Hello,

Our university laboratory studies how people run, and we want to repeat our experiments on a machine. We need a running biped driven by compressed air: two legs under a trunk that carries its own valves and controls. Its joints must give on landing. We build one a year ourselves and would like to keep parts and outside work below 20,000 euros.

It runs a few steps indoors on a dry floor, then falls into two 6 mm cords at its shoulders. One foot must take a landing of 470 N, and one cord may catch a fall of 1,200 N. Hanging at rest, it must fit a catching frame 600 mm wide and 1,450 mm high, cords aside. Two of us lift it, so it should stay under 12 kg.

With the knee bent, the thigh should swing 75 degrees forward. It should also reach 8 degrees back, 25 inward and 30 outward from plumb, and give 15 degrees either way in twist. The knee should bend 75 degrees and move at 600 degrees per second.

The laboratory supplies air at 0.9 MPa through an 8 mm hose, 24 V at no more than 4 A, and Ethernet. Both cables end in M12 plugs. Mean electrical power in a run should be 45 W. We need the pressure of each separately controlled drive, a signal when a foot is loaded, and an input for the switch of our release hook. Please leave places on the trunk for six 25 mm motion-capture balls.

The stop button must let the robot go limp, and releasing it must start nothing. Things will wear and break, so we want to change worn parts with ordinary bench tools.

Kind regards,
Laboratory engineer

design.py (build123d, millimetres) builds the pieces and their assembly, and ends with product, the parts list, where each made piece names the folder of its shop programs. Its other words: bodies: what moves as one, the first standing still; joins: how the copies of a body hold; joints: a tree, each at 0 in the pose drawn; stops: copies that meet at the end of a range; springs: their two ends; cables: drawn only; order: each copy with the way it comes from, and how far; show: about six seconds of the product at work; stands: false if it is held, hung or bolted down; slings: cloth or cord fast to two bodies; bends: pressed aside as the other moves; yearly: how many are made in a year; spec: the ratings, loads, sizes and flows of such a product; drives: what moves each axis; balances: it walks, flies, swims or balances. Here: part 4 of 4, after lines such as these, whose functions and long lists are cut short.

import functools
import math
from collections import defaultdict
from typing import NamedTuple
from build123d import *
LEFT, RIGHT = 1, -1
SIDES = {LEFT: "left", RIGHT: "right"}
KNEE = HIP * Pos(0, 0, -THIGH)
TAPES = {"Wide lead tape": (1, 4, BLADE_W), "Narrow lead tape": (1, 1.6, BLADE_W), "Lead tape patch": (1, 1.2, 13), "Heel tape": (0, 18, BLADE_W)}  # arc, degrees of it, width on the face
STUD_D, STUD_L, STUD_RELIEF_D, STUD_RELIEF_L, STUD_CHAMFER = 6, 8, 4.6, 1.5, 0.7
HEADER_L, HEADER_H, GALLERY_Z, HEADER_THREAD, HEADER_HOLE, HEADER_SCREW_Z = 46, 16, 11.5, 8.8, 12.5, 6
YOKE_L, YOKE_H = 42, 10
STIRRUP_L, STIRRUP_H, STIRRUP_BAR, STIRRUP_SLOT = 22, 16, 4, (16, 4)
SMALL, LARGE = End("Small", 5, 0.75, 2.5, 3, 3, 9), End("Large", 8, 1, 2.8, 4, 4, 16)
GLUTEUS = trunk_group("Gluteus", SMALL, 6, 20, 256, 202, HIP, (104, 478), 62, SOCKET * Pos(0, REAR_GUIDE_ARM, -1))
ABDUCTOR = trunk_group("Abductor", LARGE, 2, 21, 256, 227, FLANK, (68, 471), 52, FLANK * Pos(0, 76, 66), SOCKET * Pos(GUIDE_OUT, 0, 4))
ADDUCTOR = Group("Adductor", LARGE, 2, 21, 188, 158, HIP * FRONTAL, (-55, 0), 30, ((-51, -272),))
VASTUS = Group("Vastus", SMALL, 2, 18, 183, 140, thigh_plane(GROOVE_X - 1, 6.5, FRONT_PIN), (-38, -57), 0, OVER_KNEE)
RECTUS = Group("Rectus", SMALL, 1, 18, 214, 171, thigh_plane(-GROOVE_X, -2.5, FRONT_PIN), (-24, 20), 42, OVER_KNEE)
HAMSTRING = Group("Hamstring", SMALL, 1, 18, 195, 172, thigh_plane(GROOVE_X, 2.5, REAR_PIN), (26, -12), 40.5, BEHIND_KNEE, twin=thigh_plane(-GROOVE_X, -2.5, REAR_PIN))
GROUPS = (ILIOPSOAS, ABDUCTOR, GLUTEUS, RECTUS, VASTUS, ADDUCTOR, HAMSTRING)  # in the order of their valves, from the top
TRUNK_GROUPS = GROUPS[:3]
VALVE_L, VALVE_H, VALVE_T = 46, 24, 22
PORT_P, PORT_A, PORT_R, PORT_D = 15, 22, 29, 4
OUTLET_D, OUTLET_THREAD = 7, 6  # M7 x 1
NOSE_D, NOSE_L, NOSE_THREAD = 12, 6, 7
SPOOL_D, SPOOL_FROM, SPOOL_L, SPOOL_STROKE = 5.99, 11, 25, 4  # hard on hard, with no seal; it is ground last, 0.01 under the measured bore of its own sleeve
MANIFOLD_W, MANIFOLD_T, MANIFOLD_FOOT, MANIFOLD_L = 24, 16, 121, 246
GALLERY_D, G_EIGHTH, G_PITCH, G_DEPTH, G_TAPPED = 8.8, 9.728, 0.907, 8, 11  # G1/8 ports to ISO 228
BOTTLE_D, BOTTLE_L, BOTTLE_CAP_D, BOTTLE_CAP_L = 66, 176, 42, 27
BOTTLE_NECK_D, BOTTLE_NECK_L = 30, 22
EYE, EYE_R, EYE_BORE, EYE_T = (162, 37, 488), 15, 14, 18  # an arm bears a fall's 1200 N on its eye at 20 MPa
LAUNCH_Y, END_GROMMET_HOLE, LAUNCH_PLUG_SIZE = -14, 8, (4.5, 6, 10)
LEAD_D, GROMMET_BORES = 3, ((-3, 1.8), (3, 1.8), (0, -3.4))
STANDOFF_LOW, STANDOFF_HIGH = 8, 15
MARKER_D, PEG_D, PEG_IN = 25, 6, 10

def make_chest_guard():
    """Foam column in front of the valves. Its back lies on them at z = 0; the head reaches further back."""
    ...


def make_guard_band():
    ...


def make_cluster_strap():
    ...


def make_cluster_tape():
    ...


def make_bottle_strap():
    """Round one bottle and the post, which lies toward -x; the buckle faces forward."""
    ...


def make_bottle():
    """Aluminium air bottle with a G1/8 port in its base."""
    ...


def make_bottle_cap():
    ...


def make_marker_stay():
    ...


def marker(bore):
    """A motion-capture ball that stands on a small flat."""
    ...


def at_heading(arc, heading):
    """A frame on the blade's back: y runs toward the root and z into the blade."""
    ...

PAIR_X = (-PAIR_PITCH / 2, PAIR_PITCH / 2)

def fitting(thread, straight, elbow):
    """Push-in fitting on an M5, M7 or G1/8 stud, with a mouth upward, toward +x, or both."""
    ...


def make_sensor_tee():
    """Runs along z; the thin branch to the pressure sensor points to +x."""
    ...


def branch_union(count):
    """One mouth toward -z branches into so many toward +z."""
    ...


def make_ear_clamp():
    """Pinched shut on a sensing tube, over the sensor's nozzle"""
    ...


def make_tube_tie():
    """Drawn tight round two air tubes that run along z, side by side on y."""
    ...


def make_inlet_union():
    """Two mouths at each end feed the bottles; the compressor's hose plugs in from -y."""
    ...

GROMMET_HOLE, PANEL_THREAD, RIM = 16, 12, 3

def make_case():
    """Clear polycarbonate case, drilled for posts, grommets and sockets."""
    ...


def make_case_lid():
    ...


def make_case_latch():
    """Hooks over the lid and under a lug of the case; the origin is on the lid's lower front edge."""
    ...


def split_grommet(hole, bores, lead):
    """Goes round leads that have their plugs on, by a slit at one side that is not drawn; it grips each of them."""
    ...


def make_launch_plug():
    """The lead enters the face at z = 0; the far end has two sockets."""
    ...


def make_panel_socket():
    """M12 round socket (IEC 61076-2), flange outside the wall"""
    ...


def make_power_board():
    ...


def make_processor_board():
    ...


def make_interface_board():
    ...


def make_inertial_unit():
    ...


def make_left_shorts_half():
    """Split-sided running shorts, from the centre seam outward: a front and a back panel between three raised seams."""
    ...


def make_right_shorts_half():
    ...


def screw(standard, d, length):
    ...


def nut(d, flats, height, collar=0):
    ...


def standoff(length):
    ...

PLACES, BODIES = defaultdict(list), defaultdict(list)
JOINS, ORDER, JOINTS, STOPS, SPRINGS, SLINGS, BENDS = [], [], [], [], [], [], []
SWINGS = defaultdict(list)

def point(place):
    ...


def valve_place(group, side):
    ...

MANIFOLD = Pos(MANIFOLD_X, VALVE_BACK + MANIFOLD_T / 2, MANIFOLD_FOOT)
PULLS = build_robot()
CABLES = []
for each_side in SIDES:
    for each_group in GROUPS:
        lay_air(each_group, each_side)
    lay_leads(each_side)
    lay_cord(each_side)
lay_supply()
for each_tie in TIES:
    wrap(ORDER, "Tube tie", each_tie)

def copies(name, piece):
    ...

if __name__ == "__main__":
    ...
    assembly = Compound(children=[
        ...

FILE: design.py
        *copies("Marker stay", make_marker_stay()),  # Marker stay
        *copies("Button screw M3x10", screw("ISO7380", 3, 10)),  # Button screw M3x10
        *copies("Screw marker", marker(3)),  # Screw marker
        *copies("Bottle", make_bottle()),  # Bottle
        *copies("Bottle cap", make_bottle_cap()),  # Bottle cap
        *copies("Run tee G1/8", fitting(G_EIGHTH, True, True)),  # Run tee G1/8
        *copies("Straight fitting G1/8", fitting(G_EIGHTH, True, False)),  # Straight fitting G1/8
        *copies("Cluster strap", make_cluster_strap()),  # Cluster strap
        *copies("Cluster tape", make_cluster_tape()),  # Cluster tape
        *copies("Bottle strap", make_bottle_strap()),  # Bottle strap
        *copies("Chest guard", make_chest_guard()),  # Chest guard
        *copies("Guard band", make_guard_band()),  # Guard band
        *copies("Case", make_case()),  # Case
        *copies("Grommet", split_grommet(GROMMET_HOLE, GROMMET_BORES, LEAD_D)),  # Grommet
        *copies("End grommet", split_grommet(END_GROMMET_HOLE, [(0, 0)], 2)),  # End grommet
        *copies("Launch plug", make_launch_plug()),  # Launch plug
        *copies("Tube tie", make_tube_tie()),  # Tube tie
        *copies("Data socket", make_panel_socket()),  # Data socket
        *copies("Data socket nut", nut(PANEL_THREAD, 15, 3)),  # Data socket nut
        *copies("Power socket", make_panel_socket()),  # Power socket
        *copies("Power socket nut", nut(PANEL_THREAD, 15, 3)),  # Power socket nut
        *copies("Short standoff", standoff(STANDOFF_LOW)),  # Short standoff
        *copies("Inertial unit", make_inertial_unit()),  # Inertial unit
        *copies("Processor board", make_processor_board()),  # Processor board
        *copies("Power board", make_power_board()),  # Power board
        *copies("Long standoff", standoff(STANDOFF_HIGH)),  # Long standoff
        *copies("Interface board", make_interface_board()),  # Interface board
        *copies("Button screw M3x6", screw("ISO7380", 3, 6)),  # Button screw M3x6
        *copies("Case lid", make_case_lid()),  # Case lid
        *copies("Case latch", make_case_latch()),  # Case latch
        *copies("Left shorts half", make_left_shorts_half()),  # Left shorts half
        *copies("Right shorts half", make_right_shorts_half()),  # Right shorts half
        *copies("Sensor tee", make_sensor_tee()),  # Sensor tee
        *copies("Ear clamp", make_ear_clamp()),  # Ear clamp
        *copies("Gluteal union", branch_union(3)),  # Gluteal union
        *copies("Hamstring union", branch_union(2)),  # Hamstring union
        *copies("Inlet union", make_inlet_union()),  # Inlet union
    ])


def thread(male, d, pitch, start, end):
    return {"male": male, "d": d, "pitch": pitch, "from": list(start), "to": list(end)}


def made(name, material, finish, **more):
    return {name: {"folder": name.lower().replace(" ", "_"), "material": material, "finish": finish, **more}}


def bought(name, sold_as, material=None, finish=None, grams=None, **more):
    known = {"material": material, "finish": finish, "grams": grams}
    return {name: {"bought": sold_as, **{key: value for key, value in known.items() if value}, **more}}


NYLON, ALLOY, IVORY, WEBBING, ANODISED = "PA12", "aluminium 6061-T6", "#e9e6dc plastic", "#26282a fabric", "black anodised"
HARD_ALLOY, SOFT_ALLOY = "aluminium 7075-T6", "aluminium 6061-T4"
STUD = [thread(True, STUD_D, 1, (0, 0, STUD_RELIEF_L), (0, 0, STUD_L))]
M5_STUD, G_STUD = [thread(True, 5, 0.8, (0, 0, 0), (0, 0, -4))], [thread(True, G_EIGHTH, G_PITCH, (0, 0, 0), (0, 0, -6))]
BOTTLE = "aluminium air bottle 0.5 l, 12 bar, G1/8 in the base, with cap"
TUBULAR, CORD, BRAID = "tubular polyester webbing 12 wide, 6 kN", "flat UHMWPE cord 4 wide, 4 kN", "hollow-braid UHMWPE cord 4 mm, 15 kN"
GREY_CORD = "#a9aaa4 fabric"
CASE_UNIT = "clear polycarbonate case 190 x 84 x 50 with lid and latches"
SOLENOID = "proportional push solenoid 20 x 30, 24 V 6 W, 7 N over a 4 mm stroke, M12x1"
SOCKETS = {"Data socket": "M12 panel socket, D-coded for Ethernet, 4 pins, with nut", "Power socket": "M12 panel socket, T-coded, 4 pins, 12 A, with nut"}


def sockets(depth, places):
    return [thread(False, STUD_D, 1, (x, 0, 0), (x, 0, depth)) for x in places]


PIECES = {}
for entry in (
    *(made(name, NYLON, IVORY) for name in ("Pelvis", "Chest frame", "Shoulder frame", "Left thigh head", "Right thigh head", "Left knee fork", "Right knee fork", "Blade holder", "Socket half ring")),
    *(made(f"{name.title()} board bracket", NYLON, "black plastic") for name in SIDES.values()),  # dyed after sintering
    made("Chest guard", "foam", "#e4e0d4 foam"),
    made("Marker stay", HARD_ALLOY, "aluminium"),
    made("Hip ball", "alloy steel 42CrMo4", "nickel"),
    made("Tendon guide", ALLOY, "anodised aluminium"),
    made("Socket cup", "acetal (POM)", "white plastic"),
    made("Knee pin", "stainless steel 303", "stainless steel"),
    made("Knee pad", "rubber", "black rubber"),
    made("Backing plate", ALLOY, "aluminium"),
    made("Sole", "rubber", "black rubber"),
    *(made(f"{end.name} {kind}", ALLOY, ANODISED, threads=STUD) for end in (SMALL, LARGE) for kind in ("port", "plug")),
    made("Small ferrule", SOFT_ALLOY, ANODISED),
    made("Large ferrule", SOFT_ALLOY, "aluminium"),
    made("Muscle header", ALLOY, ANODISED, threads=sockets(HEADER_THREAD, PAIR_X)),
    made("Muscle yoke", ALLOY, "aluminium", threads=sockets(YOKE_H, PAIR_X)),
    made("Muscle shackle", ALLOY, ANODISED, threads=sockets(HEADER_THREAD, (0,))),
    made("Muscle stirrup", ALLOY, ANODISED, threads=sockets(STIRRUP_H - STIRRUP_BAR - STIRRUP_SLOT[1], (0,))),
    made("Valve body", ALLOY, ANODISED),
    made("Valve sleeve", "stainless steel 420", "stainless steel"),
    made("Valve spool", "stainless steel 420", "stainless steel"),
    made("Spool spring", "stainless steel 304", "stainless steel"),
    made("Manifold", ALLOY, ANODISED),
    *(made(name, "FR4", "green") for name in ("Sensor board", "Driver board", "Power board")),
    bought("Spine tube", "carbon tube 20 x 16, cut to 430 and cross-drilled", "carbon fibre", "#1c1c1e plastic", 76),
    bought("Cup bedding", "filled epoxy bedding resin", "epoxy resin", "grey plastic", 2),
    bought("Neck buffer", "rubber strip 10 x 3, 80 Shore A, cut to 60", "rubber NBR", "black rubber", 2),
    bought("Thigh tube", "carbon tube 20 x 16, cut to 232 and cross-drilled", "carbon fibre", "#1c1c1e plastic", 41),
    bought("Blade", "carbon sprint prosthesis blade, 6125 N/m, trimmed to 32 wide", "carbon fibre", "#2b2c2e plastic", 160),
    bought("Toe sensor", "film force sensor 32 x 200, with a side tab", "PET", "black plastic", 4, flexible=True),
    *(bought(name, f"vinyl tape, cut for the {name.lower()}", "PVC", "black plastic" if name == "Heel tape" else "white plastic", 0.3, flexible=True) for name in TAPES),
    bought("Knee bush", "flanged plain bush 10 x 12 x 15, flange 18, plastic", "acetal (POM)", "#d9cf9a plastic", 1),
    *(bought(f"{group.name} bladder", f"latex tube {group.end.bore} x {group.end.bore + 2 * group.end.wall:g}, 35 Shore A, cut to {group.greatest + 2 * group.end.spigot}", "rubber NR", "black rubber") for group in GROUPS),
    *(bought(f"{group.name} braid", f"braided polyester sleeve {group.end.neck:g}, braid angle {group.angle} degrees, cut to {group.greatest + 2 * group.end.spigot}", "fabric", WEBBING) for group in GROUPS),
    *(bought(f"{side.title()} {group.name.lower()} tendon", f"{BRAID}, cut and spliced for the {group.name.lower()} tendon", "fabric", GREY_CORD) for group in TRUNK_GROUPS for side in SIDES.values()),
    *(bought(f"{group.name} tendon", f"{TUBULAR}, cut for the {group.name.lower()} tendon", "fabric", WEBBING) for group in (RECTUS, ADDUCTOR, HAMSTRING)),
    bought("Vastus tendon", f"{CORD}, cut for the vastus tendon", "fabric", GREY_CORD),
    *(bought(name, f"{CORD if name.startswith(('Rectus', 'Adductor', 'Hamstring')) else TUBULAR}, cut for the {name.lower()}", "fabric", WEBBING) for name in PLACES if name.endswith("hanger")),
    bought("Hanger buckle", "three-bar slide buckle for 12 mm webbing, hardened steel, 6 kN", "alloy steel 42CrMo4", "blackened steel", 5.4),
    bought("Clevis pin", "clevis pin ISO2341 B 8 x 30, 2 mm cross hole, zinc-plated", "free-cutting steel", "zinc steel", 15.26),
    bought("Split pin", "opened split pin ISO1234 2 x 16, in 8 mm pin, zinc-plated steel", "mild steel", "zinc steel", 0.416, flexible=True),
    bought("Solenoid", SOLENOID, "mild steel", "blackened steel", 52, threads=[thread(True, NOSE_D, 1, (0, 0, 0), (0, 0, -NOSE_L))]),
    bought("Solenoid plunger", SOLENOID, "mild steel", "steel", 6),
    bought("Valve seal", "ORING 5x1"),
    bought("Straight fitting M7", "miniature push-in fitting M7x1, 6 mm tube, straight, 10 bar, with captive sealing ring", "brass", "nickel", 5, threads=[thread(True, OUTLET_D, 1, (0, 0, 0), (0, 0, -5))]),
    bought("Elbow M5", "miniature push-in elbow M5, 6 mm tube, swivelling, 10 bar, with captive sealing ring", "brass", "nickel", 5, threads=M5_STUD),
    bought("Straight fitting G1/8", "miniature push-in fitting G1/8, 6 mm tube, straight, 10 bar, with captive sealing ring", "brass", "nickel", 8, threads=G_STUD),
    bought("Elbow G1/8", "miniature push-in elbow G1/8, 6 mm tube, swivelling, 10 bar, with captive sealing ring", "brass", "nickel", 10, threads=G_STUD),
    bought("Run tee G1/8", "miniature push-in run tee G1/8, 6 mm tube, 10 bar, with captive sealing ring", "brass", "nickel", 12, threads=G_STUD),
    bought("Manifold plug", "taper screw plug DIN906 R1/8, steel, hexagon socket 5", "mild steel S235", "blackened steel", 3.6, threads=[thread(True, G_EIGHTH, G_PITCH, (0, 0, 0), (0, 0, -G_DEPTH))]),
    bought("Sensor tee", "push-in reducing tee, 6 mm run, 4 mm branch, 10 bar", "PBT-GF30", "#d8d6cc plastic", 4),
    bought("Pressure sensor", "gauge pressure sensor 40PC150G, 10 bar, 5 V, for a board", "PPS", "black plastic", 2),
    bought("Ear clamp", "single-ear hose clamp 3.8 to 4.6, stainless", "stainless steel 304", "stainless steel", 0.2),
    bought("Hamstring union", "push-in Y union, 6 mm tube, 10 bar", "PBT-GF30", "#d8d6cc plastic", 7),
    bought("Gluteal union", "push-in triple branch union, 6 mm tube, 10 bar", "PBT-GF30", "#d8d6cc plastic", 11),
    bought("Inlet union", "push-in distributor, 8 mm inlet, four 6 mm outlets, 10 bar", "PBT-GF30", "#d8d6cc plastic", 15),
    bought("Bottle", BOTTLE, "aluminium", "aluminium", 130, threads=[thread(False, G_EIGHTH, G_PITCH, (0, 0, 0), (0, 0, G_DEPTH)), thread(True, BOTTLE_NECK_D, 2, (0, 0, BOTTLE_L), (0, 0, BOTTLE_L + BOTTLE_NECK_L))]),
    bought("Bottle cap", BOTTLE, "PP", "#3f47a0 plastic", 18, threads=[thread(False, BOTTLE_NECK_D, 2, (0, 0, 0), (0, 0, BOTTLE_NECK_L))]),
    bought("Cluster strap", "hook-and-loop strap 17 x 450", "fabric", "#141516 fabric", 8),
    bought("Bottle strap", "hook-and-loop strap 17 x 330 with buckle", "fabric", "#141516 fabric", 7),
    bought("Cluster tape", "translucent vinyl tape 32 wide", "PVC", "#dcdfe0 plastic", 4, flexible=True),
    bought("Guard band", "hook-and-loop strap 10 x 320", "fabric", "#141516 fabric", 4),
    bought("Peg marker", "motion-capture marker ball 25, 6 mm bore", "PS", "#4a4fc0 plastic", 5),
    bought("Screw marker", "motion-capture marker ball 25, M3", "PS", "#4a4fc0 plastic", 5, threads=[thread(False, 3, 0.5, (0, 0, 0), (0, 0, PEG_IN))]),
    bought("Case", CASE_UNIT, "PC", "clear", 115),
    bought("Case lid", CASE_UNIT, "PC", "clear", 68),
    bought("Case latch", CASE_UNIT, "PC", "#e6e4dc plastic", 3),
    bought("Grommet", "split rubber grommet with strain relief for three 3 mm leads, 16 hole, 2.5 wall", "rubber", "black rubber", 2),
    bought("End grommet", "split rubber grommet with strain relief for one 2 mm lead, 8 hole, 2.5 wall", "rubber", "black rubber", 0.3),
    bought("Launch plug", "two-pole crimp plug, 2 mm pitch", "PA6", "white plastic", 0.3),
    bought("Tube tie", "cable tie 3.6 x 100, cut short", "PA6", "white plastic", 0.2, flexible=True),
    *(bought(name, unit, "brass", "nickel", 14, threads=[thread(True, PANEL_THREAD, 1, (0, 0, 0), (0, 0, -8))]) for name, unit in SOCKETS.items()),
    *(bought(f"{name} nut", unit, "brass", "nickel", 2, threads=[thread(False, PANEL_THREAD, 1, (0, 0, 0), (0, 0, 3))]) for name, unit in SOCKETS.items()),
    bought("Processor board", "single-board computer with Ethernet, 5 V 1 A", "FR4", "green plastic", 45),
    bought("Interface board", "input and output board, 16 PWM outputs and 3 SPI ports at 3.3 V logic, 5 V 0.2 A", "FR4", "green plastic", 30),
    bought("Inertial unit", "inertial measurement unit, 6 axes, 5 V 0.1 A", "aluminium", "#b8321f paint", 16),
    *(bought(f"{name} standoff", f"male-female hexagon standoff M3 x {length} + 6, 5.5 across flats, brass", "brass", "brass",
             threads=[thread(True, 3, 0.5, (0, 0, -0.75), (0, 0, -6)), thread(False, 3, 0.5, (0, 0, length), (0, 0, length - 6))]) for name, length in (("Short", STANDOFF_LOW), ("Long", STANDOFF_HIGH))),
    *(bought(f"{name.title()} shorts half", "split running shorts, polyester", "fabric", "#16191a fabric", 45) for name in SIDES.values()),
    bought("Tendon pin", "grooved pin ISO8742 5 x 60, middle third grooved, stainless", "stainless steel 303", "stainless steel", 9.3),
    bought("Knee washer", "large or penny washer ISO7093 M5, 15 x 1, zinc steel", "mild steel", "zinc steel", 1.21),
    *(bought(name, standard) for name, standard in (
        ("Insert M3", "INSERT M3x6"), ("Bone pin", "ISO2338 4x28"),
        ("Knee screw, thread lock", "ISO7380 M5x10"), ("Blade bolt", "ISO7380 M6x45"), ("Washer M6", "ISO7089 M6"), ("Lock nut M6", "ISO7040 M6"), ("Lock nut M3", "ISO10511 M3"),
        ("Button screw M3x6", "ISO7380 M3x6"), ("Button screw M3x10", "ISO7380 M3x10"), ("Button screw M3x16", "ISO7380 M3x16"),
        ("Cap screw M3x25", "ISO4762 M3x25"), ("Cap screw M3x35", "ISO4762 M3x35"))),
):
    PIECES.update(entry)


def stride(lead, pitch, knee, trail_pitch, trail_knee, roll, yaw, seconds):
    """One phase of the run: the leading leg, then the other."""
    move = {}
    for side, (tilt, bend) in ((lead, (pitch, knee)), (-lead, (trail_pitch, trail_knee))):
        hip = f"{SIDES[side]} hip joint"
        move.update({hip + ".tilt": tilt, hip + ".lean": lead * roll, hip + ".turn": lead * yaw, f"{SIDES[side]} knee joint": bend})
        for swing in SWINGS[side]:
            move.update({swing + ".tilt": tilt, swing + ".lean": lead * roll})
    return {"move": move, "seconds": seconds}


RUN = ((40, 80, -9, 8, 4, 4, 0.45), (62, 50, -6, 62, 7, 7, 0.45), (30, 12, 14, 84, 0, 0, 0.45))  # push-off, flight, touch-down

product = {
    "name": "Pneumatic running biped",
    "yearly": 1,
    "pieces": {name: entry for name, entry in PIECES.items() if name in PLACES},
    "bodies": dict(BODIES),
    "joins": JOINS,  # screws in metal and in inserts have thread lock, except in the polycarbonate case
    # The hip's stops are the lobes of its ring, which the neck's rubber buffer meets; leaning out, the adductor is at full length 4 degrees sooner.
    # No group has more than 2 mm of arm about the thigh in any pose of the stride, and together they pull a twisted thigh back: with 17 N m at 20 degrees, at touch-down.
    # A leg that is swung more than 20 degrees in from plumb must pass before or behind the other.
    "joints": JOINTS,
    "stops": STOPS,
    "springs": SPRINGS,
    "slings": SLINGS,
    "bends": BENDS,  # a rising thigh's muscles push the shorts aside
    # A joint is pulled each way by groups of muscles, and has no motor: "by" names the header and the tendon of its strongest group
    # Peak: what all groups give together at 0.9 MPa in their best pose, for extension and abduction. The other way it is 33 at the tilt, 122 at the lean and 30 at the knee.
    # Rated: under what is left where the leg carries the robot. The hip extends with 72 N m at touch-down and 42 upright, and abducts with 50;
    # the knee extends with 13 straight and at touch-down, and 17 at mid-stance, where the blade's 470 N ask 15.
    # The hamstrings bend the knee with 17 N m at first and 3 at the stride's 84 degrees; with the thigh hanging, 1 is left at the stop.
    "drives": [{"joint": f"{SIDES[side]} {joint}", "by": list(PULLS[group.name, side]), "rated": rated, "peak": peak, "speed": speed}
               for side in SIDES for joint, group, rated, peak, speed in (("hip joint.tilt", GLUTEUS, 40, 90, 500), ("hip joint.lean", ABDUCTOR, 36, 98, 300), ("knee joint", VASTUS, 12, 43, 600))],
    # Supply: 24 V, 4 A from the laboratory's supply through the M12 power socket. Its third pin brings 24 V through the stop button there, and its fourth through the start button behind that.
    # Rails, from the power board: 24 V 3.5 A for the valves, behind the stop button, a 5 A fuse and a relay that holds itself in. The stop drops the relay, and the springs vent every muscle;
    # releasing it starts nothing. A sense lead tells the controller, which sets all valves to nil and keeps them so, after the start button too, until a run is called anew.
    # 5 V 1.5 A, behind a 1 A fuse at 24 V and clamped, for the processor, the interface board, the inertial unit and both sensor boards; its yellow lead has a plug that fits no 24 V outlet.
    # Each of the 14 solenoids (0.25 A) has a switch on its leg's driver board and a twin lead; each driver board has a 24 V lead and a PWM cable.
    # Each sensor board has an SPI cable at 3.3 V, a 4 mm tube from each of its leg's seven air lines, and the lead of the toe sensor. Ethernet comes by the second socket.
    # The launch lead goes to an input of the interface board.
    # Air: 0.9 MPa from the bench's filter-regulator and relief valve, to the inlet union, the four bottles, both manifolds and the valves.
    # The bench's dump valve is fed from the relay's holding line, so that the stop empties hose and bottles, and only the start button fills them.
    # The valves hold a pressure, not a volume:
    # a muscle that a landing stretches is vented as soon as its sensor reads more than was set, and always above 0.95 MPa.
    "cables": CABLES,
    "order": ORDER,
    "show": [stride(lead, *phase) for lead in (LEFT, RIGHT, LEFT, RIGHT) for phase in RUN] + [stride(LEFT, 0, 0, 0, 0, 0, 0, 0.6)],
    "balances": True,  # it runs a few steps on a timed pattern and then falls into its cords
    "stands": False,  # it hangs from the cords
    "spec": {"grams": 10000, "volts": 24, "watts": 45, "loads": [
        {"on": "Blade-1", "newtons": 470, "way": [0, 0, 1], "at": point(KNEE * at_heading(2, 180))},  # the blade's 77 mm at 6125 N/m
        {"on": "Shoulder frame-1", "newtons": 1200, "way": [0, 0, 1], "at": point(Pos(EYE))},  # a fall of 150 into one cord
        {"in": "Manifold-1", "bar": 9}, {"in": "Bottle-1", "bar": 9}], "flows": [
        {"of": "air", "bar": 9, "in": point(MANIFOLD * Pos(0, 0, MANIFOLD_L - 10)), "out": point(valve_place(VASTUS, LEFT) * Pos(PORT_A, 0, VALVE_T + 4)),
         "open": {"left vastus valve": SPOOL_STROKE}, "shut": {"left vastus valve": 0}, "bore": 2}]},
}
